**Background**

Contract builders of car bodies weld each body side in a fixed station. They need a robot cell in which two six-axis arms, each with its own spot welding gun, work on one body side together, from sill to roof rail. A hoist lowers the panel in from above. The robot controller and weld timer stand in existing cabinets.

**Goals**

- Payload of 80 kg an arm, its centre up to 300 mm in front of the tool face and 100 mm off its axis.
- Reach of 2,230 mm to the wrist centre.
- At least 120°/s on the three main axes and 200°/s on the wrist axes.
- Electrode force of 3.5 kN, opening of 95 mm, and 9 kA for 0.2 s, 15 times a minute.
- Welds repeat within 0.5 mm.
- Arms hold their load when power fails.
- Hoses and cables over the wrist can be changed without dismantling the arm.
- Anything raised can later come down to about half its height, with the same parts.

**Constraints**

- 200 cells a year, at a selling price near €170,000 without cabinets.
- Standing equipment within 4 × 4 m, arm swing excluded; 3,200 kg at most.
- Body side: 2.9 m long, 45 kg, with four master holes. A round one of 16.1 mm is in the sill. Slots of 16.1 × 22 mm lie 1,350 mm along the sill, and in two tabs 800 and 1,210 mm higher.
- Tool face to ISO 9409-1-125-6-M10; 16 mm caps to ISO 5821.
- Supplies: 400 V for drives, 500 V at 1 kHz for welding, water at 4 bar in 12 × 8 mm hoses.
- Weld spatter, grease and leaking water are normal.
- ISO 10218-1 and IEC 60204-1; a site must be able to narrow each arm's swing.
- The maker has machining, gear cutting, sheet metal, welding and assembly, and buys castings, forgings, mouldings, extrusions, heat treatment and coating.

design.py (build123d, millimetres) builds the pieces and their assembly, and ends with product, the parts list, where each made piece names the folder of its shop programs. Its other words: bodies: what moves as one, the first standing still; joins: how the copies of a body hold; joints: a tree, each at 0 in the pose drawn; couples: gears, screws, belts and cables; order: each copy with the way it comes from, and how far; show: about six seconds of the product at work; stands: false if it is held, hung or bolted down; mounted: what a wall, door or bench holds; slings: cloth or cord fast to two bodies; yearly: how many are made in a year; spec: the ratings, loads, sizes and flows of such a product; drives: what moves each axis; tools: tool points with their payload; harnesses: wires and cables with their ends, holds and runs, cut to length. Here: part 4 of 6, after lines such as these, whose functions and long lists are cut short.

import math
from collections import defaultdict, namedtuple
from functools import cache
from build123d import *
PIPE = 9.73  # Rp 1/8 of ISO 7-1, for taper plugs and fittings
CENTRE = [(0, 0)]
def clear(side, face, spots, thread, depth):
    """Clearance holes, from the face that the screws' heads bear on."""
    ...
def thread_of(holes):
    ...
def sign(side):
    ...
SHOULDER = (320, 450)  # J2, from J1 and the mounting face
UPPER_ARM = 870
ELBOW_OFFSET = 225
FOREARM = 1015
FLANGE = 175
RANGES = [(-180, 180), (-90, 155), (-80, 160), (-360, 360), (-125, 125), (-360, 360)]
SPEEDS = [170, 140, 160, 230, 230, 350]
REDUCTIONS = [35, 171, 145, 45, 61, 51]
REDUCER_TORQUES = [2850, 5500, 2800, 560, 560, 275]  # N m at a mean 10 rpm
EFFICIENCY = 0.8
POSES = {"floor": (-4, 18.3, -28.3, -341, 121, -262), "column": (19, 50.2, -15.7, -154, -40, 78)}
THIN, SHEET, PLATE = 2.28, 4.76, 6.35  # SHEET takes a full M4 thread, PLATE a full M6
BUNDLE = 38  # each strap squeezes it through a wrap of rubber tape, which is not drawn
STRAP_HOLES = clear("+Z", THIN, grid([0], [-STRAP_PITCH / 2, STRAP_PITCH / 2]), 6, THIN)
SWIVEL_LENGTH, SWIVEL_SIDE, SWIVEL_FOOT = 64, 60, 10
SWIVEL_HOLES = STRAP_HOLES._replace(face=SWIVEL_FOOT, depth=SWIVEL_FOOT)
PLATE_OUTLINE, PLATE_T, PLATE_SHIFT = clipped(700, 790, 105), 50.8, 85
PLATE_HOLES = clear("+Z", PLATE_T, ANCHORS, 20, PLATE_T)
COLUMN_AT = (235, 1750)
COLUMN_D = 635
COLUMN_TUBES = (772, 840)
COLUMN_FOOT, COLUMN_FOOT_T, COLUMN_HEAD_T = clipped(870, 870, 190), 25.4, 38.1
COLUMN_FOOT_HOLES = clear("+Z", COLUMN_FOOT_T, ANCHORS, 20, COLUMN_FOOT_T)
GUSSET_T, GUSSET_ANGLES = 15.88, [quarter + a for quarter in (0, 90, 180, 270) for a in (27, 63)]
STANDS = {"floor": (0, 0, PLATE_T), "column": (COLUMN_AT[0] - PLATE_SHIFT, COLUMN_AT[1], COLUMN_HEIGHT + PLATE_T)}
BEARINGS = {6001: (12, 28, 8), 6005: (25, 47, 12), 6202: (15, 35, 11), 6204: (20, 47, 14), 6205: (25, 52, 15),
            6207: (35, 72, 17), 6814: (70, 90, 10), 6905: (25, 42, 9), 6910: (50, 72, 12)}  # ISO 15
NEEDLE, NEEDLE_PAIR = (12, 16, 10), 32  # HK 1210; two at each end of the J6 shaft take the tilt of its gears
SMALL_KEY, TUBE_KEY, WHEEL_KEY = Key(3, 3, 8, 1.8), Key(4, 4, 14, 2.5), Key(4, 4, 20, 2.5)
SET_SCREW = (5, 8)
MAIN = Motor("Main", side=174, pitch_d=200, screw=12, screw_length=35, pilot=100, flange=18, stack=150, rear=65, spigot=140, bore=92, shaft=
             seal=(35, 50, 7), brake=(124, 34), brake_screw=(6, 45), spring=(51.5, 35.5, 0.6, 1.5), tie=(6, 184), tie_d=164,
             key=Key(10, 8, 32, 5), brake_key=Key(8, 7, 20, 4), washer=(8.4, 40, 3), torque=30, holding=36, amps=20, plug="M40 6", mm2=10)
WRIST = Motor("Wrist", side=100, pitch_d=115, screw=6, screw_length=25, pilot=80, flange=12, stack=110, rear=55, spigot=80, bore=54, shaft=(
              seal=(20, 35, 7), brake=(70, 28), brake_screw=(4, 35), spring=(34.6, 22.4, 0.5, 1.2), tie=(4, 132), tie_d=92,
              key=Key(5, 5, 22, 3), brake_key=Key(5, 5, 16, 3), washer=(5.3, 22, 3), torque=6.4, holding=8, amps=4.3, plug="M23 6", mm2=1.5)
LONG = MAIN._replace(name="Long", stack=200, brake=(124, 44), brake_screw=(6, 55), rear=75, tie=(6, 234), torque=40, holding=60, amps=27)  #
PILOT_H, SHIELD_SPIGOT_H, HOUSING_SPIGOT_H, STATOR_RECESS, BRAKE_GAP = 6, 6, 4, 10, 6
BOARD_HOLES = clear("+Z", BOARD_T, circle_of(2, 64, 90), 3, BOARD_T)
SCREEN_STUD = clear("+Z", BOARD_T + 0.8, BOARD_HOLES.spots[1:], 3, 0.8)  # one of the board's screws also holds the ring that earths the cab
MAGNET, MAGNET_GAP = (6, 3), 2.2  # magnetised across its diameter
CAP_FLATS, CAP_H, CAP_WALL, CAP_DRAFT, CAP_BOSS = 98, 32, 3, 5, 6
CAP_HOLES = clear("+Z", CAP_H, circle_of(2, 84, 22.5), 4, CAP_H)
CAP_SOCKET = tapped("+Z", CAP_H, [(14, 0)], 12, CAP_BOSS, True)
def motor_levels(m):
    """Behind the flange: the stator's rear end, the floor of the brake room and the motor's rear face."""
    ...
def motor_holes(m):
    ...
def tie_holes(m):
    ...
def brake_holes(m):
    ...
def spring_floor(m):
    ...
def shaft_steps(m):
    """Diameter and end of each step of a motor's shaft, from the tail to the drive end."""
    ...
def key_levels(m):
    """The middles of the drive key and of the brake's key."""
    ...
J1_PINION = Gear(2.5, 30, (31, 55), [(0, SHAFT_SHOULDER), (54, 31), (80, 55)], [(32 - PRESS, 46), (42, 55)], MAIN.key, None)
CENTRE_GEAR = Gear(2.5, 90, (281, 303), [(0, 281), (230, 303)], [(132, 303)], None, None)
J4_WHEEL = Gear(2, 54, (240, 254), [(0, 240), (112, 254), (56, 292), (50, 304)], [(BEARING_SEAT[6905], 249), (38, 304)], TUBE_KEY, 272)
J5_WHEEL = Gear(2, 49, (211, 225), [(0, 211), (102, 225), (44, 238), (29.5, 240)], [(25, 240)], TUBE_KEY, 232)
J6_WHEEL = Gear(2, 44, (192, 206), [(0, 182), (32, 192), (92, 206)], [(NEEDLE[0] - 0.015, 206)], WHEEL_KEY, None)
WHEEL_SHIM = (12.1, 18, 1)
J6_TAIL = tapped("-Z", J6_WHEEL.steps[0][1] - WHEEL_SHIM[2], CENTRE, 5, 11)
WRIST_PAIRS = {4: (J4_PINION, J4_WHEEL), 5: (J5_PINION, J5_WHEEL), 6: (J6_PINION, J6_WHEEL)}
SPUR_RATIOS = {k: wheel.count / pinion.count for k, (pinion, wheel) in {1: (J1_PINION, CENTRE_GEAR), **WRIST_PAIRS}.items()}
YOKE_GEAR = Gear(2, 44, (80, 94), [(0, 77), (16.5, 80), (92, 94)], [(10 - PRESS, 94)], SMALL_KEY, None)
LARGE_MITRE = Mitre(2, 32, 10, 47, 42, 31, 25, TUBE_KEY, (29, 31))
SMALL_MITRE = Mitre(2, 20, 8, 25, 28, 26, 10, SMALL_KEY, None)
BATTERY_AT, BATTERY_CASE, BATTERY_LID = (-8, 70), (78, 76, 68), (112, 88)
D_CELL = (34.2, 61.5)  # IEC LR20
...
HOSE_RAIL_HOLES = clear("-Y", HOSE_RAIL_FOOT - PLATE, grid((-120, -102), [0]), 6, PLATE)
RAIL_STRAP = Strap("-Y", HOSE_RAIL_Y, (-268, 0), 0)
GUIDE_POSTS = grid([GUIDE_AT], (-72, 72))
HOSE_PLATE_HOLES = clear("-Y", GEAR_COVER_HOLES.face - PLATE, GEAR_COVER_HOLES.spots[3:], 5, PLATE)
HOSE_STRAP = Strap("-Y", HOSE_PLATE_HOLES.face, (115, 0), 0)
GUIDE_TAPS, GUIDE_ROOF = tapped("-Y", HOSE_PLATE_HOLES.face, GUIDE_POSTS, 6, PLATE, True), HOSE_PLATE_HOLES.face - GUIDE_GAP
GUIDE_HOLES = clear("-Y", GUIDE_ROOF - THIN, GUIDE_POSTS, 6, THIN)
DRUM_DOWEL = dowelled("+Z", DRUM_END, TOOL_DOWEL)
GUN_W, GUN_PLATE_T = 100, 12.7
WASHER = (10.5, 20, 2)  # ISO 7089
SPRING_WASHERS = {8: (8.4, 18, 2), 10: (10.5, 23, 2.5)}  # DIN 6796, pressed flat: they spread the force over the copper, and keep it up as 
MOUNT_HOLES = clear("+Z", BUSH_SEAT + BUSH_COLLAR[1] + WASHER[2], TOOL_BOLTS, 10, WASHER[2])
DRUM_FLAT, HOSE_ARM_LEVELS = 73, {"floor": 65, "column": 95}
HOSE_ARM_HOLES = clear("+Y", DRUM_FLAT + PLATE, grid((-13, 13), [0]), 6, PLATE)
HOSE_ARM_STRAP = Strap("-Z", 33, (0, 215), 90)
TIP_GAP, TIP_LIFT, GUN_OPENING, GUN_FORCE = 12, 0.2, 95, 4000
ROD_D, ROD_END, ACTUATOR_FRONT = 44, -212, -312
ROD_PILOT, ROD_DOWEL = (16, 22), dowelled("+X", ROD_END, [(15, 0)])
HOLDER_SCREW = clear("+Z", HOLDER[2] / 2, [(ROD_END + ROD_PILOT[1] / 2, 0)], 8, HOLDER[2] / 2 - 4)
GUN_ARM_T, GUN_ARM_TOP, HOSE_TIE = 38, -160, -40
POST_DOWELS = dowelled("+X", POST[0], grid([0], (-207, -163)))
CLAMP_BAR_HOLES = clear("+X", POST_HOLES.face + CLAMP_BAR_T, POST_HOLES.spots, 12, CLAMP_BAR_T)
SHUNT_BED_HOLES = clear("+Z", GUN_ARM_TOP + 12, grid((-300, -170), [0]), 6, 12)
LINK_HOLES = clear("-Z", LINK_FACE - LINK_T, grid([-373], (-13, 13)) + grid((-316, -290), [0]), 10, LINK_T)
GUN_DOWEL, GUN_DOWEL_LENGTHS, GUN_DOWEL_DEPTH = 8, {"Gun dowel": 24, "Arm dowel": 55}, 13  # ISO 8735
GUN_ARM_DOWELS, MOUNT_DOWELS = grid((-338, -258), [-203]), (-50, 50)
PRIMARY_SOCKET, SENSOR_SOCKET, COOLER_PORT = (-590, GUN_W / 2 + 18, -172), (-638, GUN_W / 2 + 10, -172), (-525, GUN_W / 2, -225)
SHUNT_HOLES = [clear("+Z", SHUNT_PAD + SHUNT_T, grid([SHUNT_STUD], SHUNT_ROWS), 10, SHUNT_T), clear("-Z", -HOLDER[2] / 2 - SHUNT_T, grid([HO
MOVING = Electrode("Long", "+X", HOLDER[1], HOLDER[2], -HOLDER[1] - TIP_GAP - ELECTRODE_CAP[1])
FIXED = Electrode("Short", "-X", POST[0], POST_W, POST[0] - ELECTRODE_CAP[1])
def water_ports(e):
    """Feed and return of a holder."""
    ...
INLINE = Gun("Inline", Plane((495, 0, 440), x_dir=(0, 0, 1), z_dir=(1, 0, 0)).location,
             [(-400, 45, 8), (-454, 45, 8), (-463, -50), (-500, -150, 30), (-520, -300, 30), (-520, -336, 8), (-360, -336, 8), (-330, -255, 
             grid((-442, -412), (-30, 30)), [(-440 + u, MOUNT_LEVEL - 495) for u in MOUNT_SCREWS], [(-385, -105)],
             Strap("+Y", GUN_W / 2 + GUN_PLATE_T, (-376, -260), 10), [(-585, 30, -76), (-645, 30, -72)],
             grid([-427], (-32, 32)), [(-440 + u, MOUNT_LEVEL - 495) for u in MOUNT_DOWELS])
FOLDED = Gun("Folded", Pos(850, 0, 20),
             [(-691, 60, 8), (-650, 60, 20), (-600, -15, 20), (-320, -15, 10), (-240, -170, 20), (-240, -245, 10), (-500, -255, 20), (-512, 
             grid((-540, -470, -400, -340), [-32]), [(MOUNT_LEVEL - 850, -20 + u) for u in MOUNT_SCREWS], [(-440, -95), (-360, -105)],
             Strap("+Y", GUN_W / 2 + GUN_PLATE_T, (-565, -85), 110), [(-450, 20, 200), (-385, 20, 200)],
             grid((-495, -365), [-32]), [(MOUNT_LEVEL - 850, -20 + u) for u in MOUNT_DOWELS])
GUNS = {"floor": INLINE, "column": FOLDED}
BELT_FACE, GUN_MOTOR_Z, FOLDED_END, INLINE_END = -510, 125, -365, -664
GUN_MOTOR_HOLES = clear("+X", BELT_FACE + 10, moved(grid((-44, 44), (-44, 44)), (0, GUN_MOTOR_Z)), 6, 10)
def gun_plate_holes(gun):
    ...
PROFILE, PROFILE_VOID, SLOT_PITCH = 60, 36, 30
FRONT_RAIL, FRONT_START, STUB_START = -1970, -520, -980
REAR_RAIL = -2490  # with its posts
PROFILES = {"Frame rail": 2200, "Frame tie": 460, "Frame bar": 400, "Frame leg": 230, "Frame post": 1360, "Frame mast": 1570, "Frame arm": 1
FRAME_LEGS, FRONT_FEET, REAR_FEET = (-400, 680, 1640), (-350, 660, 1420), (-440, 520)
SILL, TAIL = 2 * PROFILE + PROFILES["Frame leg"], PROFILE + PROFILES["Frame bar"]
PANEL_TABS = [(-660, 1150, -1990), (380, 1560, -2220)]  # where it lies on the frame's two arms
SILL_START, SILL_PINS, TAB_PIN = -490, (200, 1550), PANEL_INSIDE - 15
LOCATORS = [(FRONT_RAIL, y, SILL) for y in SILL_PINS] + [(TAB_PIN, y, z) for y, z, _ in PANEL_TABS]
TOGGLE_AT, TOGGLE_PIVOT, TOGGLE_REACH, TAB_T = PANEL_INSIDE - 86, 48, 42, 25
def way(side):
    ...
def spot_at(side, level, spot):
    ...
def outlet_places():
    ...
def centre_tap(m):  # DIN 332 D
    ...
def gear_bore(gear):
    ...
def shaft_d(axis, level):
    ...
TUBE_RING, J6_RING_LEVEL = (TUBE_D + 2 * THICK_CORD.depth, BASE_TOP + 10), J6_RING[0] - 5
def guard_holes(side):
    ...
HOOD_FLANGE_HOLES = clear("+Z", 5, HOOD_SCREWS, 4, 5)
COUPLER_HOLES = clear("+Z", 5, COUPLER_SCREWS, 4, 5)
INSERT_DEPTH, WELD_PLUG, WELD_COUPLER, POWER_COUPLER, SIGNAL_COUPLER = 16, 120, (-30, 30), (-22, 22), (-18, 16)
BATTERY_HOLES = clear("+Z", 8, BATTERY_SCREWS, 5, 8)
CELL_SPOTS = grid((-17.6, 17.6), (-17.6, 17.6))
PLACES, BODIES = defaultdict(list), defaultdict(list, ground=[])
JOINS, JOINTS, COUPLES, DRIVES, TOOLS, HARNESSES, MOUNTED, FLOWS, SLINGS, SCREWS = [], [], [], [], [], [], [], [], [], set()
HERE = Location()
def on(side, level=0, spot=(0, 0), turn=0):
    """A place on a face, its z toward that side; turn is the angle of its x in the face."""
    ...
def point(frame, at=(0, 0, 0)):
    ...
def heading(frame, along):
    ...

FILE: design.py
class Bench:
    """The steps of one sub-assembly."""

    def __init__(self, name):
        self.name, self.steps, self.last = name, [], None

    def step(self, names, frame=None, side=None, travel=0):
        self.steps.append({"put": names, **({"from": heading(frame, side), "travel": travel} if side else {})})
        self.last = names[-1]
        return names

    def put(self, piece, body, place, side=None, travel=60, **joins):
        """One copy, from a side of its own frame. joins: kind = the copy that it is joined to."""
        name = self.step([copy(piece, body, place)], place, side, travel)[0]
        JOINS.extend([name, other, kind] for kind, other in joins.items())
        return name

    def lead(self, frame, *moves):
        """The last step takes several moves, given from its place outward."""
        self.steps[-1] = {"put": self.steps[-1]["put"], "path": [[v * length for v in heading(frame, side)] for side, length in moves]}

    def fit(self, other, frame, side, travel):
        self.steps.append({"group": other.name, "steps": other.steps})
        self.step(["@" + other.name], frame, side, travel)

    def screws(self, body, frame, holes, length):
        size = thread_of(holes), length
        SCREWS.add(size)
        return self.step([copy("Screw M%dx%d" % size, body, frame * on(holes.side, holes.face, spot)) for spot in holes.spots], frame, holes.side, length + 30)

    def screws_round(self, body, frame, holes, length, level=False):
        """Screws round a neck come in from the side, one by one: along their radius, or level."""
        for u, v in holes.spots:
            self.screws(body, frame, holes._replace(spots=[(u, v)]), length)
            self.lead(frame, (holes.side, length + 2), (spot_at(holes.side, 0, (u, 0 if level else v)), 200))

    def washered(self, body, frame, holes, length):
        size = thread_of(holes)
        self.step([copy(f"Conical washer M{size}", body, frame * on(holes.side, holes.face, spot)) for spot in holes.spots], frame, holes.side, 20)
        self.screws(body, frame, holes._replace(face=holes.face + sign(holes.side) * SPRING_WASHERS[size][2]), length)
        self.steps[-1]["travel"] = length + 2

    def plugs(self, body, frame, *ports, travel=20):
        for taps in (f for f in ports if f.size == PIPE):
            self.step([copy("Grease plug", body, frame * on(taps.side, taps.face, at)) for at in taps.spots], frame, taps.side, travel)

    def pins(self, body, frame, holes, into, piece="Dowel pin"):
        """Each is pressed to the floor of its hole."""
        return [self.put(piece, body, frame * on(holes.side, holes.face - sign(holes.side) * holes.depth, at), "+Z", holes.depth + 20, press=into) for at in holes.spots]

    def bearing(self, number, place, inner, outer, side, travel=60):
        """inner, outer: the body of each ring, and the copy that it is pressed to, if any."""
        rings = self.step([copy(f"Bearing {number} {ring}", body, place) for ring, (body, _) in (("inner", inner), ("outer", outer))], place, side, travel)
        JOINS.extend([ring, mate, "press"] for ring, (_, mate) in zip(rings, (inner, outer)) if mate)

    def key(self, key, shaft, body, place, d, level):
        """It is driven into its P9 seat."""
        return self.put("Key %dx%dx%d" % key[:3], body, place * Pos(d / 2 - key.depth, 0, level), "+X", 12, press=shaft)

    def gear(self, piece, gear, body, place, side):
        name = self.put(piece, body, place, side, 110)
        self.put("Set screw M5x8", body, place * on("-X", -gear_bore(gear) / 2 - SET_SCREW[1], (0, gear.screw)), "+Z", 25)
        return name

    def plate(self, piece, body, frame, holes, length, travel=60):
        name = self.put(piece, body, frame, holes.side, travel)
        self.screws(body, frame, holes, length)
        return name

    def strap(self, body, frame, strap, piece="Strap"):
        """Closes a strap, and gives the hold that it makes."""
        place = frame * on(*strap)
        name = self.put(piece, body, place, "+Z", 45)
        if strap is HOOD_STRAP:
            self.lead(place, ("+Z", 20), ("+Y", 150))
        holes, length, height = (SWIVEL_HOLES, 16, SWIVEL_SIDE) if piece == "Swivel holder" else (STRAP_HOLES, 10, BUNDLE)
        self.screws(body, place, holes, length)
        return {"by": name, "at": point(place, (0, 0, height / 2)), "along": heading(place, "+X")}


def copy(piece, body, place):
    PLACES[piece].append(place)
    BODIES[body].append(latest(piece))
    return latest(piece)


def latest(piece):
    return f"{piece}-{len(PLACES[piece])}"


def coming(piece):
    return f"{piece}-{len(PLACES[piece]) + 1}"


def spindle(body, carrier, place):
    """A body that turns freely about its own z; the joint takes the body's name."""
    JOINTS.append({"name": body, "type": "hinge", "on": carrier, "moves": body, "at": point(place), "axis": heading(place, "+Z")})


def couple(follows, drive, ratio, *between, **more):
    COUPLES.append({"follows": follows, "drive": drive, "ratio": ratio, "between": list(between), **more})


def meshed(place, gear, other_place, other):
    """The place turned about its axis so that its teeth fall between the other gear's."""
    def toward(a, b):
        p = (a.inverse() * b * Pos(0, 0, 50)).position
        return math.degrees(math.atan2(p.Y, p.X))
    facing = Vector(heading(place, "+Z")).dot(Vector(heading(other_place, "+Z"))) < -0.5
    teeth = 0.5 + (1 if facing else -1) * toward(other_place, place) * other.count / 360
    return place * Rot(0, 0, (toward(place, other_place) - teeth * 360 / gear.count) % (360 / gear.count))


def link_frames(arm):
    q = POSES[arm]
    steps = [Rot(0, 0, q[0]), Pos(SHOULDER[0], 0, SHOULDER[1]) * Rot(0, q[1], 0), Pos(0, 0, UPPER_ARM) * Rot(0, -q[2], 0),
             Pos(FOREARM, 0, ELBOW_OFFSET) * Rot(q[3], 0, 0), Rot(0, -q[4], 0), Pos(FLANGE, 0, 0) * Rot(q[5] + 90, 0, 0)]
    frames = [Pos(*STANDS[arm]) * Rot(0, 0, 180)]
    for step in steps:
        frames.append(frames[-1] * step)
    return frames


Servo = namedtuple("Servo", "size place body stator rotor socket gear")


class Arm:
    """One robot with its gun, put together from the base out."""

    def __init__(self, name, cell):
        self.name, self.frames, self.bench = name, link_frames(name), Bench(f"{name} robot")
        self.links = ["ground", *(f"{name} {link}" for link in ("turret", "upper arm", "forearm", "wrist", "yoke", "gun"))]
        self.axes = {k: f"{name} J{k}" for k in range(1, 7)}
        self.motors, self.holds, self.ports = {}, {}, {}
        for k, side, limits, angle in zip(self.axes, ("+Z", "+Y", "-Y", "+X", "-Y", "+X"), RANGES, POSES[name]):
            JOINTS.append({"name": self.axes[k], "type": "hinge", "on": self.links[k - 1], "moves": self.links[k], "at": point(self.frames[k]),
                           "axis": heading(self.frames[k], side), "range": [round(limit - angle, 1) for limit in limits]})
        self.swivel()
        self.shoulder()
        self.elbow()
        self.dress()
        cell.fit(self.bench, self.frames[0], "+Z", 60)
        cell.screws_round("ground", self.frames[0], FOOT_HOLES, 60)
        self.bench = cell
        self.gun()
        self.dress_wrist()
        for k, servo in sorted(self.motors.items()):
            ratio = REDUCTIONS[k - 1] * SPUR_RATIOS.get(k, 1)
            rated = min(round(servo.size.torque * ratio * EFFICIENCY), REDUCER_TORQUES[k - 1])
            DRIVES.append({"joint": self.axes[k], "by": [servo.stator, servo.rotor], "rated": rated, "peak": 2 * rated, "speed": SPEEDS[k - 1], "brake": True,
                           **({"with": self.axes[k - 1]} if k > 4 else {})})

    def aside(self, what):
        return Bench(f"{self.name} {what}")

    def motor(self, onto, k, m, link, place, spin=None, pinion=None):
        """Builds the motor of axis k and screws it on. spin: the place of what turns."""
        spin, body = spin or place, f"{self.axes[k]} rotor"
        back, (drive_key, brake_key), steps = motor_levels(m)[2], key_levels(m), shaft_steps(m)
        bench, core, rear, lid = (self.aside(f"J{k} {part}") for part in ("motor", "rotor set", "brake set", "cap"))
        frame = WRIST if m is WRIST else MAIN
        spindle(body, link, spin)
        shield = bench.put(f"{frame.name} front shield", link, place)
        bench.put(f"{frame.name} motor seal", link, place * Pos(0, 0, PILOT_H - m.seal[2]), "+Z", press=shield)
        shaft = core.put(f"{m.name} motor shaft", body, spin)
        rotor = core.put(f"{m.name} rotor", body, spin, "+Z", 250, glue=shaft)
        core.bearing(m.front, place * Pos(0, 0, steps[3][1]), (body, shaft), (link, shield), "+Z", 100)
        core.key(m.brake_key, shaft, body, spin, steps[2][0], brake_key)
        holder = core.put("Magnet holder", body, spin * Pos(0, 0, back + MAGNET_GAP), "-Z", glue=shaft)
        core.put("Encoder magnet", body, spin * Pos(0, 0, back + MAGNET_GAP), "-Z", glue=holder)
        bench.fit(core, place, "-Z", 120)
        stator = bench.put(f"{m.name} stator", link, place, "-Z", 250)
        housing = rear.put(f"{m.name} brake housing", link, place)
        rear.put(f"{frame.name} disc spring", link, place * Pos(0, 0, spring_floor(m)), "+Z", 80)
        rear.bearing(m.back, place * Pos(0, 0, steps[1][1] - BEARINGS[m.back][2]), (body, shaft), (link, None), "+Z", 80)
        brake, _ = rear.step([copy(f"{m.name} brake", link, place), copy(f"{m.name} brake hub", body, spin)], place, "+Z", 70)
        rear.screws(link, place, brake_holes(m), m.brake_screw[1])
        bench.fit(rear, place, "-Z", 90)
        bench.step([copy(f"{m.name} tie rod", link, place * Pos(*at, -0.5)) for at in tie_holes(m).spots], place, "+Z", m.tie[1] + 20)
        bench.step([copy(f"Nut M{m.tie[0]}", link, place * Pos(*at, tie_holes(m).face)) for at in tie_holes(m).spots], place, "+Z", 30)
        end = place * on("-Z", back)
        bench.put("Cap gasket", link, end, "+Z", glue=housing)
        board = bench.plate("Encoder board", link, end, BOARD_HOLES._replace(spots=BOARD_HOLES.spots[:1]), 8)
        stud = bench.screws(link, end, SCREEN_STUD, 8)[0]
        lid.put("Encoder cap", link, end)
        socket = lid.put("Encoder socket", link, end * on("+Z", CAP_H, CAP_SOCKET.spots[0]), "+Z")
        bench.fit(lid, end, "+Z", 50)
        bench.screws(link, end, CAP_HOLES, 40)
        bench.put(f"O-ring {m.pilot}", link, place * Pos(0, 0, PILOT_H / 2), "+Z")
        bench.key(m.key, shaft, body, spin, m.shaft[0], drive_key)
        gear = pinion and bench.put(f"J{k} pinion", body, spin, "+Z", 110, press=shaft)
        if pinion:
            floor, size = pinion.bores[0][1], centre_tap(m).size
            bench.put(f"{m.name} end washer", body, spin * Pos(0, 0, floor), "+Z", 80)
            bench.screws(body, spin, clear("+Z", floor + m.washer[2], CENTRE, size, m.washer[2]), 12 if m is WRIST else 20)
            bench.steps[-1]["travel"] = 80
        onto.fit(bench, place, "-Z", 120)
        onto.screws(link, place, motor_holes(m), m.screw_length)
        self.motors[k] = Servo(m, place, body, stator, rotor, socket, gear)
        motor_leads(self.axes[k], self.motors[k], board, stud, brake, rear)
        return self.motors[k]

    def swivel(self):
        bench, (base, turret), link, hub = self.bench, self.frames[:2], self.links[1], f"{self.name} centre gear"
        bench.put("Base", "ground", base)
        bench.plugs("ground", base, *J1_OUTLET)
        _, case, sleeve = bench.step([copy("J1 reducer carrier", "ground", base), copy("J1 reducer case", link, turret), copy("J1 reducer input", hub, turret)], base, "+Z", 60)
        bench.screws("ground", base, DECK_HOLES, 50)
        bench.put("Tube O-ring", "ground", base * Pos(0, 0, TUBE_RING[1]), "-Z")
        bench.put("Cable tube", "ground", base, "-Z", 350)
        bench.screws("ground", base, TUBE_HOLES, 16)
        bench.put("Tube liner", "ground", base, "-Z", 350, press=latest("Cable tube"))
        bench.put("J1 O-ring", link, turret * Pos(0, 0, TURRET_FACE + 4), "+Z", 90)
        wheel = bench.plate("Centre gear", hub, turret, CENTRE_GEAR_HOLES, 20)
        top = self.aside("turret set")
        casting = top.put("Turret", link, turret)
        top.put("Tube seal", link, turret * on("-Z", GEAR_ROOM + TUBE_SEAL[2]), "+Z", 80, press=casting)
        top.plate("Stop dog", link, turret, DOG_HOLES, 80)
        top.plugs(link, turret, *J1_PORTS)
        bench.fit(top, turret, "+Z", 200)
        bench.screws(link, turret, TURRET_HOLES, 55)
        bench.pins(link, turret, TURRET_STOP, casting, "Stop pin")
        place = turret * on("-Z", TURRET_TOP, J1_MOTOR, J1_MOTOR_ANGLE + 90)
        servo = self.motor(bench, 1, MAIN, link, place, meshed(place, J1_PINION, turret, CENTRE_GEAR), J1_PINION)
        spindle(hub, link, turret)
        couple(hub, self.axes[1], -REDUCTIONS[0], sleeve, case, unit=True)
        couple(servo.body, hub, SPUR_RATIOS[1], servo.gear, wheel)

    def main_drive(self, bench, k, r, m, link, frame, arm_frame, turn):
        """Reducer and motor of J2 or J3: the case is on the link, the carrier on the upper arm."""
        place, rotor = frame * on("+Y", r.motor, turn=turn), f"{self.axes[k]} rotor"
        unit = self.aside(f"J{k} reducer")
        _, carrier, sun = unit.step([copy(f"J{k} reducer case", link, frame), copy(f"J{k} reducer carrier", self.links[2], arm_frame), copy(f"J{k} reducer input", rotor, place)])
        unit.put(f"J{k} O-ring", link, frame * on("-Y", r.face - 10), "+Z")
        bench.fit(unit, frame, "+Y", 120)
        bench.screws(link, frame, case_holes(r), 55 if r.screw == 12 else 50)
        bench.plugs(link, frame, *grease_outlet(r))
        self.motor(bench, k, m, link, place)
        bench.screws(rotor, place, DRAW_BOLT, 90)
        couple(rotor, self.axes[k], -REDUCTIONS[k - 1], sun, carrier, unit=True)

    def carrier_screws(self, r, at):
        for holes, length in zip(carrier_holes(r, at), (45, 50)):
            self.bench.screws(self.links[2], self.frames[2], holes, length)

    def shoulder(self):
        arm = self.frames[2]
        self.main_drive(self.bench, 2, J2_REDUCER, LONG, self.links[1], self.frames[1] * Pos(SHOULDER[0], 0, SHOULDER[1]), arm, 90)
        bench, link = self.aside("upper arm set"), self.links[2]
        casting = bench.put("Upper arm", link, arm)
        for pin, at in zip(bench.pins(link, arm, ARM_STOPS, casting, "Stop pin"), ARM_STOPS.spots):
            bench.put("Stop buffer", link, arm * on("-Y", ARM_INNER - 6, at), "+Z", glue=pin)
        self.bench.fit(bench, arm, "+Y", 90)
        self.carrier_screws(*ARM_ENDS[0][:2])
        self.bench.plugs(link, arm, *ARM_PORTS)

    def elbow(self):
        bench, frame, link = self.aside("elbow set"), self.frames[3], self.links[3]
        housing = bench.put("Elbow housing", link, frame)
        for piece, place in zip(("Tool socket", "Air coupling"), outlet_places()):
            self.ports["elbow", piece] = bench.put(piece, link, frame * place, "+Z", 30), frame * place
        self.main_drive(bench, 3, J3_REDUCER, MAIN, link, frame, self.frames[2] * Pos(0, 0, UPPER_ARM), 0)
        bench.plugs(link, frame, *CASE_PORTS)
        bench.pins(link, frame, ELBOW_DOWEL, housing)
        forearm, shafts = self.forearm()
        bench.fit(forearm, frame, "+X", 150)
        bench.screws_round(link, frame * Pos(0, *ROLL_AXIS), FOREARM_HOLES, 40)
        for (k, (pinion, mate)), at in zip(WRIST_PAIRS.items(), WRIST_MOTORS):
            place, (shaft, wheel) = frame * on("+X", MOTOR_FACE, at, 90 if k == 4 else 180), shafts[k]
            servo = self.motor(bench, k, WRIST, link, place, meshed(place, pinion, shaft, mate), pinion)
            couple(servo.body, f"{self.axes[k]} shaft", -SPUR_RATIOS[k], servo.gear, wheel)
        self.bench.fit(bench, frame, "-Y", 60)
        self.carrier_screws(*ARM_ENDS[1][:2])

    def cross_drive(self, onto, body, link, place, spin, carries=None):
        """A cartridge with a mitre gear on its inner end; the spur gear follows once it is screwed in. carries: the body and copy that pivot on it."""
        bench = Bench(f"{body} set")
        sleeve = bench.put("Pivot sleeve" if carries else "Idler sleeve", link, place)
        if carries:
            bench.bearing(6814, place * Pos(0, 0, PIVOT_RING[-1][1]), (link, sleeve), carries, "-Z")
            bench.put("Pivot ring", link, place, "-Z")
        for level, side in ((CROSS_BEARING, "-Z"), (SLEEVE_END - BEARINGS[6001][2], "+Z")):
            bench.bearing(6001, place * Pos(0, 0, level), (body, coming("Cross shaft")), (link, sleeve), side)
        shaft = bench.put("Cross shaft", body, spin, "+Z", 80)
        bench.put("Small shim", body, spin * Pos(0, 0, SMALL_MITRE.back), "-Z")
        for level in CROSS_KEYS:
            bench.key(SMALL_KEY, shaft, body, spin, SMALL_MITRE.bore, level)
        mitre = bench.put("Small mitre gear", body, spin, "-Z", press=shaft)
        onto.fit(bench, place, "+Z", 100)
        onto.screws(link, place, SLEEVE_HOLES, 30 if carries else 16)
        return shaft, mitre

    def forearm(self):
        """Forearm and wrist with the three shafts; gives the bench, and each shaft's place and wheel."""
        axis, (wrist, yoke, flange), (fore, roll, tilt, tool) = self.frames[3] * Pos(0, 0, ELBOW_OFFSET), self.frames[4:], self.links[3:]
        shaft = {k: f"{self.axes[k]} shaft" for k in SHAFTS}
        cross, idler, sun5, sun6 = (f"{self.name} {part}" for part in ("cross shaft", "idler shaft", "J5 input", "J6 input"))
        along, back = wrist * on("+X", -FOREARM), wrist * on("-X")
        sun5_at, cross_at = meshed(wrist * on("+Y"), LARGE_MITRE, back, LARGE_MITRE), meshed(wrist * on("-Y"), SMALL_MITRE, back, SMALL_MITRE)
        idler_at = meshed(yoke * on("-Y", 0, IDLER), YOKE_GEAR, cross_at, YOKE_GEAR)
        sun6_at = meshed(yoke * on("+X", IDLER[0]), SMALL_MITRE, idler_at, SMALL_MITRE)
        for body, carrier, place in ((shaft[4], fore, along), (shaft[5], fore, along), (shaft[6], fore, along), (sun5, roll, sun5_at),
                                     (cross, tilt, cross_at), (idler, tilt, idler_at), (sun6, tilt, sun6_at)):
            spindle(body, carrier, place)
        key = lambda bench, k, end: bench.key(SHAFT_KEYS[k][end][0], latest(f"J{k} shaft"), shaft[k], along, shaft_d(k, SHAFT_KEYS[k][end][1]), SHAFT_KEYS[k][end][1])

        hand, middle, inner = self.aside("wrist set"), self.aside("middle shaft set"), self.aside("inner shaft set")
        barrel = hand.put("Wrist body", roll, wrist)
        hand.plugs(roll, wrist, *WRIST_PORTS)
        tube = middle.put("J5 shaft", shaft[5], along)
        for end, side in zip(J5_SHAFT, ("-Z", "+Z")):
            for depth in (NEEDLE_PAIR + NEEDLE[2], NEEDLE[2]):
                middle.put("Needle bearing", shaft[5], along * on(side, end - sign(side) * depth), "+Z", press=tube)
        hand.bearing(6005, back * Pos(0, 0, LARGE_MITRE.back), (shaft[5], tube), (roll, barrel), "-Z", 130)
        hand.fit(middle, wrist, "-X", 200)
        key(hand, 5, 1)
        hand.lead(wrist, ("+Y", 8), ("+X", 33), ("+Y", 90))
        pinion5 = hand.put("Large mitre gear", shaft[5], back, press=tube)
        hand.lead(wrist, ("+X", 33), ("+Y", 100))
        rod = inner.put("J6 shaft", shaft[6], along)
        inner.put("Thrust bearing", shaft[6], back * Pos(0, 0, SMALL_MITRE.back), "-Z")
        key(inner, 6, 1)
        pinion6 = inner.put("Shaft mitre gear", shaft[6], back, "-Z", press=rod)
        hand.fit(inner, wrist, "+X", 920)
        hand.put("Barrel plug", roll, wrist * on("+X", 43), "+Z", press=barrel)
        plugged = self.aside("yoke set")
        fork = plugged.put("Yoke", tilt, yoke)
        plugged.plugs(tilt, yoke, *YOKE_PORTS, travel=70)
        hand.fit(plugged, yoke, "+X", 170)
        for hole in (J4_CASE_DOWEL, J5_CARRIER_DOWEL):
            hand.pins(roll, wrist, hole, barrel)
        for hole in (J5_CASE_DOWEL, J6_CASE_DOWEL):
            hand.pins(tilt, yoke, hole, fork)
        cross_shaft, cross_mitre = self.cross_drive(hand, cross, roll, wrist * on("-Y"), cross_at, (tilt, fork))
        hand.put("Pivot seal", tilt, yoke * on("-Y", PIVOT_SEAL_FLOOR), "+Z", press=fork)
        idler_shaft, idler_mitre = self.cross_drive(hand, idler, tilt, yoke * on("-Y", 0, IDLER), idler_at)
        cross_gear, idler_gear = hand.put("Yoke gear", cross, cross_at, "+Z", press=cross_shaft), hand.put("Yoke gear", idler, idler_at, "+Z", press=idler_shaft)
        hand.put("Cover gasket", tilt, yoke, "-Y")
        hand.plate("Gear cover", tilt, yoke, GEAR_COVER_HOLES._replace(spots=GEAR_COVER_HOLES.spots[:3]), 20)
        hand.plugs(tilt, yoke, GEAR_COVER_PORTS)

        unit, seat5, ring5 = self.aside("J5 reducer"), wrist * on("+Y", BARREL_FACE), yoke * on("+Y", BARREL_FACE)
        case5, _, input5 = unit.step([copy("J5 reducer case", tilt, ring5), copy("J5 reducer carrier", roll, seat5), copy("J5 reducer input", sun5, sun5_at)])
        unit.put("Large shim", sun5, sun5_at * Pos(0, 0, LARGE_MITRE.back), "-Z")
        unit.key(TUBE_KEY, input5, sun5, sun5_at, LARGE_MITRE.bore, MITRE_KEY[LARGE_MITRE])
        mitre5 = unit.put("Large mitre gear", sun5, sun5_at, "-Z", press=input5)
        unit.put("Wrist O-ring", tilt, ring5 * Pos(0, 0, RING[1] + 3), "+Z")
        hand.fit(unit, wrist, "+Y", 90)
        hand.screws(roll, seat5, RING_CARRIER_HOLES, 60)
        hand.plate("J5 cover", tilt, ring5 * Pos(0, 0, RING[1]), J5_COVER_HOLES, 50)
        hand.plugs(tilt, ring5 * Pos(0, 0, RING[1]), J5_COVER_PORT)

        unit, ring6, face = self.aside("J6 reducer"), yoke * on("+X", J6_BASE), flange * on("+X")
        _, carrier6, input6 = unit.step([copy("J6 reducer case", tilt, ring6), copy("J6 reducer carrier", tool, face * Pos(0, 0, J6_BASE - FLANGE)), copy("J6 reducer input", sun6, sun6_at)])
        unit.key(SMALL_KEY, input6, sun6, sun6_at, SMALL_MITRE.bore, MITRE_KEY[SMALL_MITRE])
        mitre6 = unit.put("Small mitre gear", sun6, sun6_at, "-Z", press=input6)
        unit.put(f"O-ring {J6_BODY}", tilt, ring6 * Pos(0, 0, J6_RING_LEVEL), "-Z")
        hand.fit(unit, yoke, "+X", 70)
        hand.screws(tilt, ring6, J6_HOLES, 25)
        hand.pins(tool, face * Pos(0, 0, J6_BASE - FLANGE), J6_CARRIER_DOWEL, carrier6)

        bench, outer = self.aside("forearm set"), self.aside("outer shaft set")
        casting, seat4, ring4 = bench.put("Forearm", fore, axis), axis * on("+X", J4_BASE), wrist * on("+X", J4_BASE - FOREARM)
        bench.pins(fore, axis, J4_CARRIER_DOWEL, casting)
        bench.put("Forearm seal", fore, axis * on("-X", FOREARM_SEAL_FLOOR), "+Z", press=casting)
        bench.put(f"O-ring {FOREARM_SPIGOT}", fore, axis * on("-X", FOREARM_FACE - 4), "+Z")
        outer.put("J4 shaft", shaft[4], along)
        key(outer, 4, 0)
        wheels = {4: outer.gear("J4 wheel", J4_WHEEL, shaft[4], along, "-Z")}
        outer.bearing(6910, along * Pos(0, 0, J4_WHEEL.steps[2][1]), (shaft[4], wheels[4]), (fore, casting), "+Z", 520)
        outer.bearing(6905, along * Pos(0, 0, J4_WHEEL.teeth[0]), (shaft[5], tube), (shaft[4], wheels[4]), "-Z")
        bench.fit(outer, axis, "-X", 530)  # a fitting sleeve covers the empty keyseat as it passes the seal
        key(bench, 4, 1)
        bench.lead(along, ("+X", 12), ("+Z", 60))
        case4, _, input4 = bench.step([copy("J4 reducer case", roll, ring4), copy("J4 reducer carrier", fore, seat4), copy("J4 reducer input", shaft[4], ring4)], axis, "+X", 70)
        bench.screws(fore, seat4, RING_CARRIER_HOLES, 60)
        bench.put("Wrist O-ring", roll, ring4 * Pos(0, 0, RING[1] + 3), "+Z")
        bench.fit(hand, axis, "+X", 660)
        bench.screws_round(roll, wrist, WRIST_HOLES, 40, level=True)
        bench.plate("Hose plate", tilt, yoke, HOSE_PLATE_HOLES, 25)
        plate = bench.plate("Tool flange", tool, face, TOOL_FLANGE_HOLES, 16)
        bench.put("Dowel", tool, face * Pos(*TOOL_DOWEL[0], -10), "+Z")
        TOOLS.append({"on": plate, "at": point(face), "payload_kg": 80})
        key(bench, 5, 0)
        wheels[5] = bench.gear("J5 wheel", J5_WHEEL, shaft[5], along, "-Z")
        bench.put("Thrust bearing", shaft[6], along * Pos(0, 0, J6_WHEEL.teeth[1]), "-Z")
        key(bench, 6, 0)
        wheels[6] = bench.put("J6 wheel", shaft[6], along, "-Z", press=rod)
        tail = along * on("-Z", J6_TAIL.face)
        bench.put("Wheel shim", shaft[6], tail * Pos(0, 0, -WHEEL_SHIM[2]), "+Z")
        bench.plate("Wrist end washer", shaft[6], tail, clear("+Z", WRIST.washer[2], CENTRE, J6_TAIL.size, WRIST.washer[2]), 12)

        # The wrist is a differential: the J5 and J6 shafts also turn with J4, and the J6 shaft with J5, and the controller adds these shares.
        # Each couple follows one joint, and holds with the axes before it at rest
        couple(shaft[4], self.axes[4], REDUCTIONS[3], input4, case4, unit=True)
        couple(sun5, self.axes[5], -REDUCTIONS[4], input5, case5, unit=True)
        couple(shaft[5], sun5, 1, pinion5, mitre5)
        couple(sun6, self.axes[6], -REDUCTIONS[5], input6, carrier6, unit=True)
        couple(idler, sun6, -1, idler_mitre, mitre6)
        couple(cross, idler, -1, cross_gear, idler_gear)
        couple(shaft[6], cross, 1, pinion6, cross_mitre)
        return bench, {k: (along, wheels[k]) for k in SHAFTS}

    def gun(self):
        gun, link, ram, face = GUNS[self.name], self.links[6], f"{self.name} electrode", self.frames[6] * on("+X")
        frame = self.gun_frame = self.frames[6] * gun.place
        bench, drive, tip, jaw = (self.aside(f"{part} set") for part in ("gun", "actuator", "moving electrode", "fixed electrode"))
        case, rod = drive.step([copy(f"{gun.name} actuator", link, frame), copy(f"{gun.name} rod", ram, frame)])
        self.gun_motor = drive.plate("Folded motor", link, frame, GUN_MOTOR_HOLES, 20) if gun is FOLDED else case
        drive.plate(f"{gun.name} motor cap", link, frame * (on("+X", FOLDED_END, (0, GUN_MOTOR_Z)) if gun is FOLDED else on("-X", INLINE_END)), CAP_HOLES, 40)
        for onto, body, piece, e in ((tip, ram, "Moving holder", MOVING), (jaw, link, "Fixed holder", FIXED)):
            holder, place = onto.put(piece, body, frame), frame * on(e.side, e.face)
            onto.put(f"{e.name} cooling tube", body, place, "+Z", solder=holder)
            shank = onto.put(f"{e.name} shank", body, place, "+Z", e.length + 40, press=holder)
            onto.put("Electrode cap", body, place * Pos(0, 0, e.length), "+Z", press=shank)
            for line, port in zip(("feed", "return"), water_ports(e)):
                mouth = frame * on(port.side, port.face, port.spots[0])
                self.ports[piece, line] = onto.put("Gun fitting", body, mouth, "+Z", 20), mouth
            FLOWS.append({"of": "water", "bar": 4, **{end: point(self.ports[piece, line][1], (0, 0, 4)) for end, line in (("in", "feed"), ("out", "return"))}})
        drive.pins(ram, frame, ROD_DOWEL, rod)
        drive.fit(tip, frame, "+X", 60)
        drive.washered(ram, frame, HOLDER_SCREW, 30)
        plates = {"-Y": bench.put(f"{gun.name} gun plate", link, frame * Pos(0, -GUN_W - GUN_PLATE_T, 0))}

        def dowels(onto, piece, spots):
            for side, plate in plates.items():
                for at in spots:
                    onto.put(piece, link, frame * on(side, sign(side) * (GUN_W / 2 + GUN_PLATE_T), at), "+Z", GUN_DOWEL_LENGTHS[piece] + 10, press=plate)

        self.transformer = bench.put("Transformer", link, frame, "+Y")
        bench.put("Arm packer", link, frame * Pos(0, -GUN_W / 2, 0), "+Y")
        self.gun_arm = bench.put("Gun arm", link, frame, "+Y", 100)
        bench.put("Current link", link, frame, "-Z")
        bench.washered(link, frame, LINK_HOLES, 35)
        bench.pins(link, frame, POST_DOWELS, self.gun_arm)
        bench.plate("Shunt bed", link, frame, SHUNT_BED_HOLES, 25)
        bench.put("Arm packer", link, frame * Pos(0, GUN_ARM_T / 2, 0), "+Y")
        SLINGS.append([bench.put("Shunt", link, frame, "+Z"), link, ram])
        bench.washered(link, frame, SHUNT_HOLES[0], 30)
        bench.fit(drive, frame, "+Y", 120)
        bench.washered(ram, frame, SHUNT_HOLES[1], 30)
        plates["+Y"] = bench.put(f"{gun.name} gun plate", link, frame, "+Y")
        dowels(bench, "Gun dowel", gun.actuator_dowels)
        dowels(bench, "Arm dowel", GUN_ARM_DOWELS)
        for holes, length in zip(gun_plate_holes(gun), (25, 30, 60)):
            bench.screws(link, frame, holes, length)
            bench.screws(link, frame, holes._replace(side="-Y", face=-holes.face), length)
            if length == 25:
                self.bench.put("Insulator", link, face, "+Z")
                self.bench.pins(link, face, DRUM_DOWEL, self.bench.put("Gun spacer", link, face, "+Z"))
                self.bench.put("Gun mount", link, face, "+Z")
                for piece, level, travel in (("Insulating bush", 0, 190), ("Washer M10", MOUNT_HOLES.face - WASHER[2], 50)):
                    self.bench.step([copy(piece, link, face * Pos(*at, level)) for at in TOOL_BOLTS], face, "+Z", travel)
                self.bench.screws(link, face, MOUNT_HOLES, 160)
                self.bench.fit(bench, frame, "-Z", 330)
                if gun is INLINE:
                    self.bench.lead(frame, ("-X", 180), ("+Y", 500))
                bench = self.bench
                dowels(bench, "Gun dowel", gun.mount_dowels)
        bench.fit(jaw, frame, "+X", 60)
        bench.plate("Clamp bar", link, frame, CLAMP_BAR_HOLES, 80, 20)
        # The range ends where new caps meet; the rod goes further as they are dressed down
        JOINTS.append({"name": ram, "type": "slide", "on": link, "moves": ram, "at": point(frame, (ACTUATOR_FRONT, 0, 0)), "axis": heading(frame, "+X"), "range": [-GUN_OPENING, TIP_GAP]})
        DRIVES.append({"joint": ram, "by": [case, rod], "rated": GUN_FORCE, "peak": 1.5 * GUN_FORCE, "speed": 250, "brake": True})

    def services(self, bench, name, body, frame, side, face, weld, gun, water):
        """The inlets or couplers for weld current, the gun's motor, encoder and sensors, and the water manifold, on one sheet."""
        place, form = lambda at: frame * on(side, face, at, 0 if side == "+X" else 180), "inlet" if name == "base" else "coupler"
        self.ports[name, "weld"] = bench.plate(f"Weld {form}", body, place(weld), COUPLER_HOLES, 10), place(weld)
        for line, kind, nut, at in zip(("power", "encoder", "sensors"), ("Power", "Signal", "Sensor"), ("Power", "Signal", "Signal"), gun):
            self.ports[name, line] = bench.put(f"{kind} {form}", body, place(at), "+Z"), place(at)
            bench.put(f"{nut} coupler nut", body, place(at), "-Z", 30)
        self.ports[name, "water"] = bench.put("Water manifold", body, place(water), "+Z"), place(water)
        if name == "base":
            bench.plate("Splash guard", body, place(water), SPLASH_HOLES, 16)
        else:
            bench.screws(body, place(water), MANIFOLD_HOLES, 12)
        for out, level in (("-Z", 0), ("+Z", MANIFOLD[2]))[:1 if name == "base" else 2]:
            seats = [place(water) * on(out, level, at) for at in WATER_PORTS]
            self.ports[name, "hoses", out] = list(zip(bench.step([copy("Hose fitting", body, at) for at in seats], seats[0], "+Z", 30), seats))

    def dress(self):
        """Panel, brackets and guards; then the harnesses are laid and the straps closed."""
        bench, (base, turret, arm, elbow, wrist), links = self.bench, self.frames[:5], self.links
        self.base_studs = bench.screws("ground", base, EARTH_STUDS, 12)
        panel = self.aside("panel set")
        panel.put("Connector panel", "ground", base)
        for kind, piece, at in zip(("motors", "encoders"), ("Base connector", "Encoder connector"), HOOD_SOCKETS):
            place = base * on("-X", PANEL_HOLES.face, at)
            self.ports["base", kind] = panel.plate(piece, "ground", place, HOOD_FLANGE_HOLES, 10), place
        self.services(panel, "base", "ground", base, "-X", PANEL_HOLES.face, WELD_INLET, GUN_INLETS, WATER_INLET)
        place = base * on("-X", PANEL_HOLES.face, AIR_INLET)
        self.ports["base", "air"] = panel.put("Air coupling", "ground", place, "+Z"), place
        panel.put("Air coupling nut", "ground", place, "-Z", 30)
        self.supply_plug = panel.put("Supply plug", "ground", self.ports["base", "weld"][1], "+Z")
        for at, turn in zip(WATER_PORTS, VALVE_TURNS):
            panel.put("Water valve", "ground", self.ports["base", "water"][1] * on("+Z", MANIFOLD[2], at, turn), "+Z")
        self.panel_wired_after = panel.last
        bench.fit(panel, base, "-X", 60)
        bench.screws("ground", base, PANEL_HOLES, 12)
        bench.plate("Side cover", "ground", base, SIDE_COVER_HOLES, 10)
        case = base * on("+Y", SIDE_COVER_HOLES.face, BATTERY_AT)
        self.ports["base", "battery"] = bench.put("Battery case", "ground", case, "+Z", 90), case
        bench.step([copy("Cell", "ground", case * Pos(*at, 3 - D_CELL[1])) for at in CELL_SPOTS], case, "+Z", 80)
        bench.plate("Battery lid", "ground", case, BATTERY_HOLES, 20)

        bench.put("Cable bracket", links[1], turret, "+Y")
        bench.put("Hood", links[1], turret, "+Z", 150)
        bench.screws(links[1], turret, HOOD_HOLES, 20)
        loop_bracket, loop_strap = ("Loop plate", LOOP_STRAP) if self.name == "column" else ("Loop angle", SIDE_LOOP_STRAP)
        bench.put(loop_bracket, links[1], turret, "+X", 180)
        bench.screws(links[1], turret, LOOP_PLATE_HOLES, 16)
        bench.plate("Arch plate", links[2], arm, ARCH_PLATE_HOLES, 16)
        if self.name == "column":
            bench.plate("Arm fender", links[2], arm, ARM_FENDER_HOLES, 16)
        cover, port = self.aside("port cover set"), elbow * on("+Y", PORT_COVER_HOLES.face, CABLE_PORT)
        cover.put("Port cover", links[3], elbow)
        cover.put("Port plug", links[3], port, "+Z")
        cover.put("Port plug nut", links[3], port * Pos(0, 0, SHEET - THIN), "-Z", 30)
        bench.fit(cover, elbow, "+Y", 60)
        bench.screws(links[3], elbow, PORT_COVER_HOLES, 12)
        self.arm_stud, self.elbow_studs = bench.screws(links[2], arm, ARM_STUD, 10)[0], bench.screws(links[3], elbow, ELBOW_STUDS, 12)
        bench.plate("Clamp stand", links[3], elbow, STAND_HOLES, 16)
        bench.plate("Tail plate", links[3], elbow, TAIL_PLATE_HOLES, 16)
        bench.plate("Cuff plate", links[3], elbow, CUFF_PLATE_HOLES, 16)
        self.motors_wired_after = bench.last
        bench.step([copy("Guard post", links[3], elbow * on("+Z", CASE_TOP, at)) for at in CARRIER_HOLES.spots], elbow, "+Z", 40)
        bench.plate("Motor guard", links[3], elbow, CARRIER_HOLES, 45)
        junction = self.aside("junction set")
        junction.put("Junction plate", links[3], elbow)
        self.junction_stud = junction.screws(links[3], elbow, JUNCTION_STUD, 10)[0]
        bench.fit(junction, elbow, "+Z", 40)
        bench.screws(links[3], elbow, JUNCTION_HOLES, 10)
        self.services(bench, "elbow", links[3], elbow, "+X", JUNCTION_X, JUNCTION_WELD, JUNCTION_GUN, JUNCTION_WATER)
        self.weld_plug = bench.put("Weld plug", links[3], self.ports["elbow", "weld"][1], "+Z")
        self.weld_socket = bench.put("Weld socket", links[3], self.ports["elbow", "weld"][1] * on("-Z"), "+Z")
        axis = elbow * Pos(0, 0, ELBOW_OFFSET)
        guard = bench.put("Forearm guard", links[3], axis, "+Z", 150)
        for side in ("+Y", "-Y"):
            bench.screws(links[3], axis, guard_holes(side), 12)
            bench.put("Edge trim", links[3], axis * Pos(0, sign(side) * (GUARD_R + THIN / 2), -GUARD_SKIRT), "-Z", 30, clamp=guard)
        bench.plate("Hose rail", links[4], wrist, HOSE_RAIL_HOLES, 16)
        self.wired_after = bench.last

        apron = self.aside("apron set")
        apron.put("Apron", links[1], turret)
        self.holds["apron"] = apron.strap(links[1], turret, APRON_STRAP)
        bench.step([copy("Apron post", links[1], turret * on("+Y", CLAMP_FACE, at)) for at in APRON_HOLES.spots], turret, "+Y", 40)
        bench.fit(apron, turret, "+Y", 80)
        bench.screws(links[1], turret, APRON_HOLES, 80)
        for k, straps in enumerate((dict(zip(("base 1", "base 2"), BASE_STRAPS)),
                                    {"shelf": SHELF_STRAP, "hood": HOOD_STRAP, "wing 1": WING_STRAPS[0], "wing 2": WING_STRAPS[1], "loop": loop_strap},
                                    {"arm 1": ARM_STRAPS[0], "arm 2": ARM_STRAPS[1], "inner": INNER_STRAP, "arch": ARCH_STRAP},
                                    {"stand": ELBOW_STRAP, "top": TOP_STRAP, "tail": TAIL_STRAP})):
            self.holds |= {name: bench.strap(links[k], self.frames[k], strap) for name, strap in straps.items()}
        bench.plate("Arm cover", links[2], arm, ARM_COVER_HOLES, 10)

    def dress_wrist(self):
        """The dress pack goes on once the gun is mounted."""
        bench, links, hose_arm = self.bench, self.links, self.frames[6] * on("+X", HOSE_ARM_LEVELS[self.name])
        bench.plate("Hose arm", links[6], hose_arm, HOSE_ARM_HOLES, 16)
        socket = self.gun_frame * Pos(*PRIMARY_SOCKET) * on("+Y", -WELD_COUPLER[1])
        self.ports["gun", "weld"] = bench.put("Weld socket", links[6], socket, "+Z", 20), socket
        self.gun_wired_after = bench.last
        self.holds["cuff"] = bench.strap(links[3], self.frames[3], CUFF_STRAP)
        for name, k, frame, strap in (("rail", 4, self.frames[4], RAIL_STRAP), ("yoke", 5, self.frames[5], HOSE_STRAP), ("hose arm", 6, hose_arm, HOSE_ARM_STRAP)):
            self.holds[name] = bench.strap(links[k], frame, strap, "Swivel holder")
        bench.step([copy("Guide post", links[5], self.frames[5] * on("-Y", GUIDE_TAPS.face, at)) for at in GUIDE_POSTS], self.frames[5], "-Y", 40)
        bench.plate("Hose guide", links[5], self.frames[5], GUIDE_HOLES, 70)
        self.holds["gun"] = bench.strap(links[6], self.gun_frame, GUNS[self.name].strap, "Black strap")


def build_column(cell):
    """The floor anchors are the site's. The sections are too tall to be faced after welding, and are levelled with shims"""
    level = 0
    for name, length in zip(("Lower", "Upper"), COLUMN_TUBES):  # MIG fillet welds
        bench, foot_at = Bench(f"{name.lower()} column section"), Pos(*COLUMN_AT, level)
        tube_at = foot_at * Pos(0, 0, COLUMN_FOOT_T)
        foot = bench.put("Column foot", "ground", foot_at)
        tube = bench.put(f"{name} column tube", "ground", tube_at, "+Z", weld=foot)
        head = bench.put("Column head", "ground", tube_at * Pos(0, 0, length), "+Z", weld=tube)
        for piece, plate, height, flip in (("Foot gusset", foot, 0, 0), ("Head gusset", head, length, 180)):
            for angle in GUSSET_ANGLES:
                JOINS.append([bench.put(piece, "ground", tube_at * Rot(0, 0, angle) * Pos(COLUMN_D / 2, 0, height) * Rot(flip, 0, 0), "+X", 150, weld=tube), plate, "weld"])
        cell.fit(bench, HERE, "+Z" if level else None, 60)
        if level:
            cell.screws_round("ground", foot_at, COLUMN_FOOT_HOLES, 60)
        else:
            MOUNTED.append(foot)
        level += COLUMN_FOOT_T + length + COLUMN_HEAD_T
    cell.plate("Base plate", "ground", Pos(*COLUMN_AT, level), PLATE_HOLES, 80)
    MOUNTED.append(cell.put("Base plate", "ground", Pos(PLATE_SHIFT, 0, 0), "+Z"))

def build_frame(cell):
    half = PROFILE / 2

    def bar(piece, start, side):
        return cell.put(piece, "ground", Pos(*start) * on(side), "+Z" if side == "+Z" else "+Y" if side == "+X" else "-Y", 80)

    def angle(a, b, corner, along, up):
        place = Plane(corner, x_dir=way(along).cross(way(up)), z_dir=way(up)).location
        name = cell.put("Frame angle", "ground", place, "+Z" if up == "+Z" else (0, 1, 1), 60, clamp=a)  # an upright's angles slide down its slots
        JOINS.append([name, b, "clamp"])

    front, rear = bar("Frame rail", (FRONT_RAIL, FRONT_START, half), "+Y"), bar("Frame rail", (REAR_RAIL, -690, half), "+Y")
    tie, spur = bar("Frame tie", (REAR_RAIL + half, 1300, half), "+X"), bar("Frame arm", (FRONT_RAIL - half - PROFILES["Frame arm"], -490, half), "+X")
    angle(tie, rear, (REAR_RAIL + half, 1300 + half, half), "+X", "+Y")
    for cross, y in ((tie, 1300), (spur, -490)):
        angle(cross, front, (FRONT_RAIL - half, y + half, half), "-X", "+Y")
    stub_x = FRONT_RAIL - PROFILE
    stub = bar("Frame tie", (stub_x, STUB_START, half), "+Y")
    brace = bar("Frame tie", (REAR_RAIL - half, -720, half), "+X")
    angle(stub, spur, (stub_x - half, FRONT_START, half), "-X", "-Y")
    angle(brace, stub, (stub_x - half, -690, half), "-X", "+Y")
    angle(brace, rear, (REAR_RAIL + half, -690, half), "+X", "+Y")
    uprights = []
    for piece, rails, x, y in (("Frame bar", [stub], stub_x, -890), *(("Frame leg", [front], FRONT_RAIL, y) for y in FRAME_LEGS),
                               ("Frame post", [brace, rear], REAR_RAIL, PANEL_TABS[0][0]), ("Frame mast", [rear, rear], REAR_RAIL, PANEL_TABS[1][0])):
        uprights.append(bar(piece, (x, y, PROFILE), "+Z"))
        for rail, side in zip(rails, ("-Y", "+Y")):
            angle(uprights[-1], rail, (x, y + sign(side) * half, PROFILE), side, "+Z")
    bearers = [uprights[0], bar("Sill rail", (FRONT_RAIL, SILL_START, SILL - half), "+Y")]
    for leg, y in zip(uprights[1:4], FRAME_LEGS):
        angle(leg, bearers[1], (FRONT_RAIL, y - half, SILL - PROFILE), "-Y", "-Z")
    for post, (y, z, _) in zip(uprights[4:], PANEL_TABS):
        bearers.append(bar("Clamp arm", (REAR_RAIL + half, y, z - half), "+X"))
        angle(bearers[-1], post, (REAR_RAIL + half, y, z - PROFILE), "+X", "-Z")
    angle(bearers[-1], uprights[-1], (REAR_RAIL + half, *PANEL_TABS[1][:2]), "+X", "+Z")
    for rail, x, feet in ((front, FRONT_RAIL, FRONT_FEET), (rear, REAR_RAIL, REAR_FEET)):
        MOUNTED.extend(cell.put("Frame foot", "ground", on("+X", x + half, (y, half)), "+Z", clamp=rail) for y in feet)
    for rail, x, start, level, length in ((front, FRONT_RAIL, FRONT_START, half, "Frame rail"), (bearers[1], FRONT_RAIL, SILL_START, SILL - half, "Frame rail"), (stub, stub_x, STUB_START, half, None)):
        for side, y in [("-Y", start)] + ([("+Y", start + PROFILES[length])] if length else []):
            cell.put("Profile cap", "ground", on(side, y, (x, level)), "+Z", 20, press=rail)
    for at, bearer in zip(LOCATORS, [bearers[1], *bearers[1:]]):
        cell.put("Locating pin", "ground", Pos(*at), "+Z", press=bearer)
    side = cell.put("Body side", "ground", HERE, "+Z", 100)
    JOINS.extend([side, bearer, "rests"] for bearer in bearers)
    for name, bearer, (y, z, _) in zip(("tail clamp", "roof clamp"), bearers[2:], PANEL_TABS):
        place = Pos(TOGGLE_AT, y, z)
        toggle = cell.step([copy("Toggle base", "ground", place), copy("Toggle arm", name, place)], place, "+Z", 60)
        JOINS.append([toggle[0], bearer, "clamp"])
        JOINTS.append({"name": name, "type": "hinge", "on": "ground", "moves": name, "at": point(place, (0, 0, TOGGLE_PIVOT)), "axis": [0, -1, 0], "range": [0, 75], "holds_by": toggle})


# ================================================================ Wiring
# The controller and the weld timer stand in cabinets of their own; their stop circuit cuts the servo amplifiers and drops the brakes.
# Their breakers guard all that follows. A motor's current is that of its stall torque, and it draws twice that as it speeds up; the others are rms.
# Rail                     Source                       Way
# 400 V AC, 20, 27, 20 A   servo amplifier, J1 to J3    base connector, motor bundle, M40 socket on each stator
# 400 V AC, 4.3 A a motor  servo amplifier, J4 to J6    the same, with M23 sockets; the gun's motor (3 A) by power inlet, weld bundle, power coupler and dress pack
# 24 V, 1 A a brake        brake outputs                two cores of each motor's cable, then the brake's leads inside the motor
# 5 V, 0.1 A an encoder    encoder inputs, RS-485       encoder connector, three twisted pairs in one screen, M12 socket in each cap, leads to the board
# 6 V, 0.1 mA              four D cells and their fuse  a cable to twin ferrules in the encoder connector, then the third pair: the encoders count turns while the supply is off
# 24 V, 1 A                tool inputs and outputs      encoder connector, motor bundle, tool socket under the elbow
# Screens                  controller's earth           a contact of their own in every connector; at a motor, a lead from the socket to its case
# 500 V, 1 kHz, 45 A       weld timer                   supply plug, weld bundle, dress pack, 50:1 transformer: 10 kA for 0.2 s, 15 times a minute
# Earth                    controller and weld timer    a core to each stator and to the transformer; 16 mm2 bonds to base, elbow housing and upper arm
# The weld connectors' shells are on their earth pole, and lie on bare metal of panel and junction plate.
# Weld and motor cores are fine-stranded, and lie loose in their sleeves over every joint, where they bear 420 degrees of twist a metre or more.
# A motor's cable keeps its jacket from its branch to its plug, whose gland closes on it. The signal cables are thin enough for the 350 degrees a metre that J1 gives them.
# The weld current, 2,240 A rms, runs through the shunt (3 A a mm2) and the moving holder, and back through fixed holder, gun arm and link, which are earthed by the gun's plates.
# One water circuit cools the transformer and then the moving electrode, the other the fixed electrode; each takes 4 litres a minute.
ENCODER_NETS, ENCODER_COLOURS = ("+5V", "GND", "A", "B", "BAT", "GND"), ("red", "black", "white", "green", "orange", "blue")
MOTOR_CORES, BRAKE_CORES, SCREEN = {"U": "brown", "V": "black", "W": "grey", "PE": "green-yellow"}, {"BRAKE+": "red", "BRAKE-": "blue"}, {"SCREEN": "grey"}
BRAKE_MM2, CORE_AMPS = 0.75, {"PE": 0, "SCREEN": 0, "BRAKE+": 1, "BRAKE-": 1}
# From pin 1 onward. The third place of an M23 power insert is its leading earth contact.
PINOUTS = {"M40 6": ("U", "V", "W", "PE", "BRAKE+", "BRAKE-"), "M23 6": ("U", "V", "PE", "BRAKE+", "BRAKE-", "W")}
JACKETS = {1.5: 9.5, 10: 17}  # across a motor's cable, by its cores' mm2
WELD_CORES = {"L1": "brown", "L2": "black", "PE": "green-yellow"}
WELD_AMPS, WELD_FAMILY, WELD_CONTACTS = 45, "heavy-duty 3", {"amps": 150}
BOND = "16 mm2 flex green-yellow"  # IEC 60204-1, for the 25 mm2 weld supply
WATER_LINES = ("feed 1", "return 1", "feed 2", "return 2")
STANDS_OUT = {"M12 5": 40, "M12 8": 40, "M23 6": 64, "M40 6": 90, "ring M6": 11}
FABRIC, LEATHER, RUBBER = (f"{colour} sleeve {BUNDLE - 1}" for colour in ("grey", "brown", "black"))  # with their bore
SLIM_FABRIC, BLACK_SLEEVE = "grey sleeve", "sleeve"


class Harness:
    def __init__(self, name, after, holds=(), colour="grey"):
        self.ends, self.holds, self.runs, self.wires, self.cables, self.straps, self.colour = {}, {}, [], [], [], dict(holds), colour
        HARNESSES.append({"name": name, "after": after, "ends": self.ends, "holds": self.holds, "runs": self.runs, "wires": self.wires, "cables": self.cables})

    def end(self, name, copy, by, frame, at, out="+Z", row="+X", **more):
        self.ends[name] = {"on": copy, "by": by, "at": point(frame, at), "out": heading(frame, out), "row": heading(frame, row), **more}

    def fitting(self, name, copy, place, **more):
        self.end(name, copy, "fitting", place, (0, 0, FITTING_H), **more)

    def breakout(self, name, frame, at, along, **more):
        self.holds[name] = {"at": point(frame, at), "along": heading(frame, along), **more}

    def start(self, name):
        """Where the free length starts."""
        if name not in self.ends:
            return self.holds.setdefault(name, self.straps.get(name))["at"]
        end = self.ends[name]
        return list(Vector(end["at"]) + Vector(end["out"]) * STANDS_OUT[end["by"]]) if end["by"] in STANDS_OUT else end["at"]

    def run(self, first, last, points=(), length=None, cover=None, **more):
        """Without a length, it is cut to the way along its points."""
        line = [self.start(first), *points, self.start(last)]
        length = length or round(sum(map(math.dist, line, line[1:])) * (1.03 if points else 1))
        self.runs.append({"via": [first, length, *points, last], **({"cover": cover} if cover else {}), **more})

    def branch(self, first, last, body, points):
        """To a plug. A motor cable's jacket starts at the first point."""
        if not last.endswith("power"):
            return self.run(first, last, points)
        jacket = last.replace("power", "jacket")
        self.ends[jacket] = {"by": "strip", "body": body, "at": points[0], "along": heading(HERE, Vector(points[1]) - Vector(self.start(first)))}
        self.run(first, jacket, length=round(1.06 * math.dist(self.start(first), points[0])), cover=BLACK_SLEEVE)
        self.run(jacket, last, points[1:])

    def cable(self, kind, d, first, last, cores=(), amps=0, offset=0):
        """cores: net and colour, on the pins from 1 at the last end and from 1 + offset at the first."""
        cores = [[net, str(k + offset), str(k), colour, CORE_AMPS.get(net.split()[-1], amps)] for k, (net, colour) in enumerate(cores, 1)]
        self.cables.append({"kind": f"{self.colour} {kind}", "d": d, "from": first, "to": last, **({"cores": cores} if cores else {})})

    def singles(self, mm2, first, last, cores, amps, offset=0):
        self.wires += [[net, f"{first}.{k + offset}", f"{last}.{k}", f"{BRAKE_MM2 if 'BRAKE' in net else mm2} mm2 flex {colour} 600 V", CORE_AMPS.get(net.split()[-1], amps)]
                       for k, (net, colour) in enumerate(cores, 1)]

    def signals(self, name, first, last, nets=ENCODER_NETS[:4], amps=0.1, offset=0):
        """The screen's drain wire is listed as the last core."""
        cores = named(name, [*zip(nets, ENCODER_COLOURS), *SCREEN.items()])
        self.cable(f"{len(cores)}x0.14 screened robot cable 600 V", 5.5, first, last, cores, amps, offset)

    def hose(self, first, last):
        self.cable("PU hose 12x8", 12, first, last)

    def gun_lines(self):
        """All that the gun needs, each line from its end "in" to its end "out"."""
        self.singles(25, "weld in", "weld out", WELD_CORES.items(), WELD_AMPS)
        self.cable("6x0.75 robot cable 600 V", 7.6, "power in", "power out", power_cores("gun", "M23 6"), 3)
        self.signals("gun", "encoder in", "encoder out")
        self.signals("transformer", "sensors in", "sensors out", ("THERMOSTAT+", "THERMOSTAT-", "COIL+", "COIL-"))
        for line in WATER_LINES:
            self.hose(f"{line} in", f"{line} out")


def named(name, cores):
    return [(f"{name} {net}", colour) for net, colour in cores]


def power_cores(name, plug):
    return named(name, [(net, (MOTOR_CORES | BRAKE_CORES)[net]) for net in PINOUTS[plug]])


def through(frame, *points):
    return [point(frame, p) for p in points]
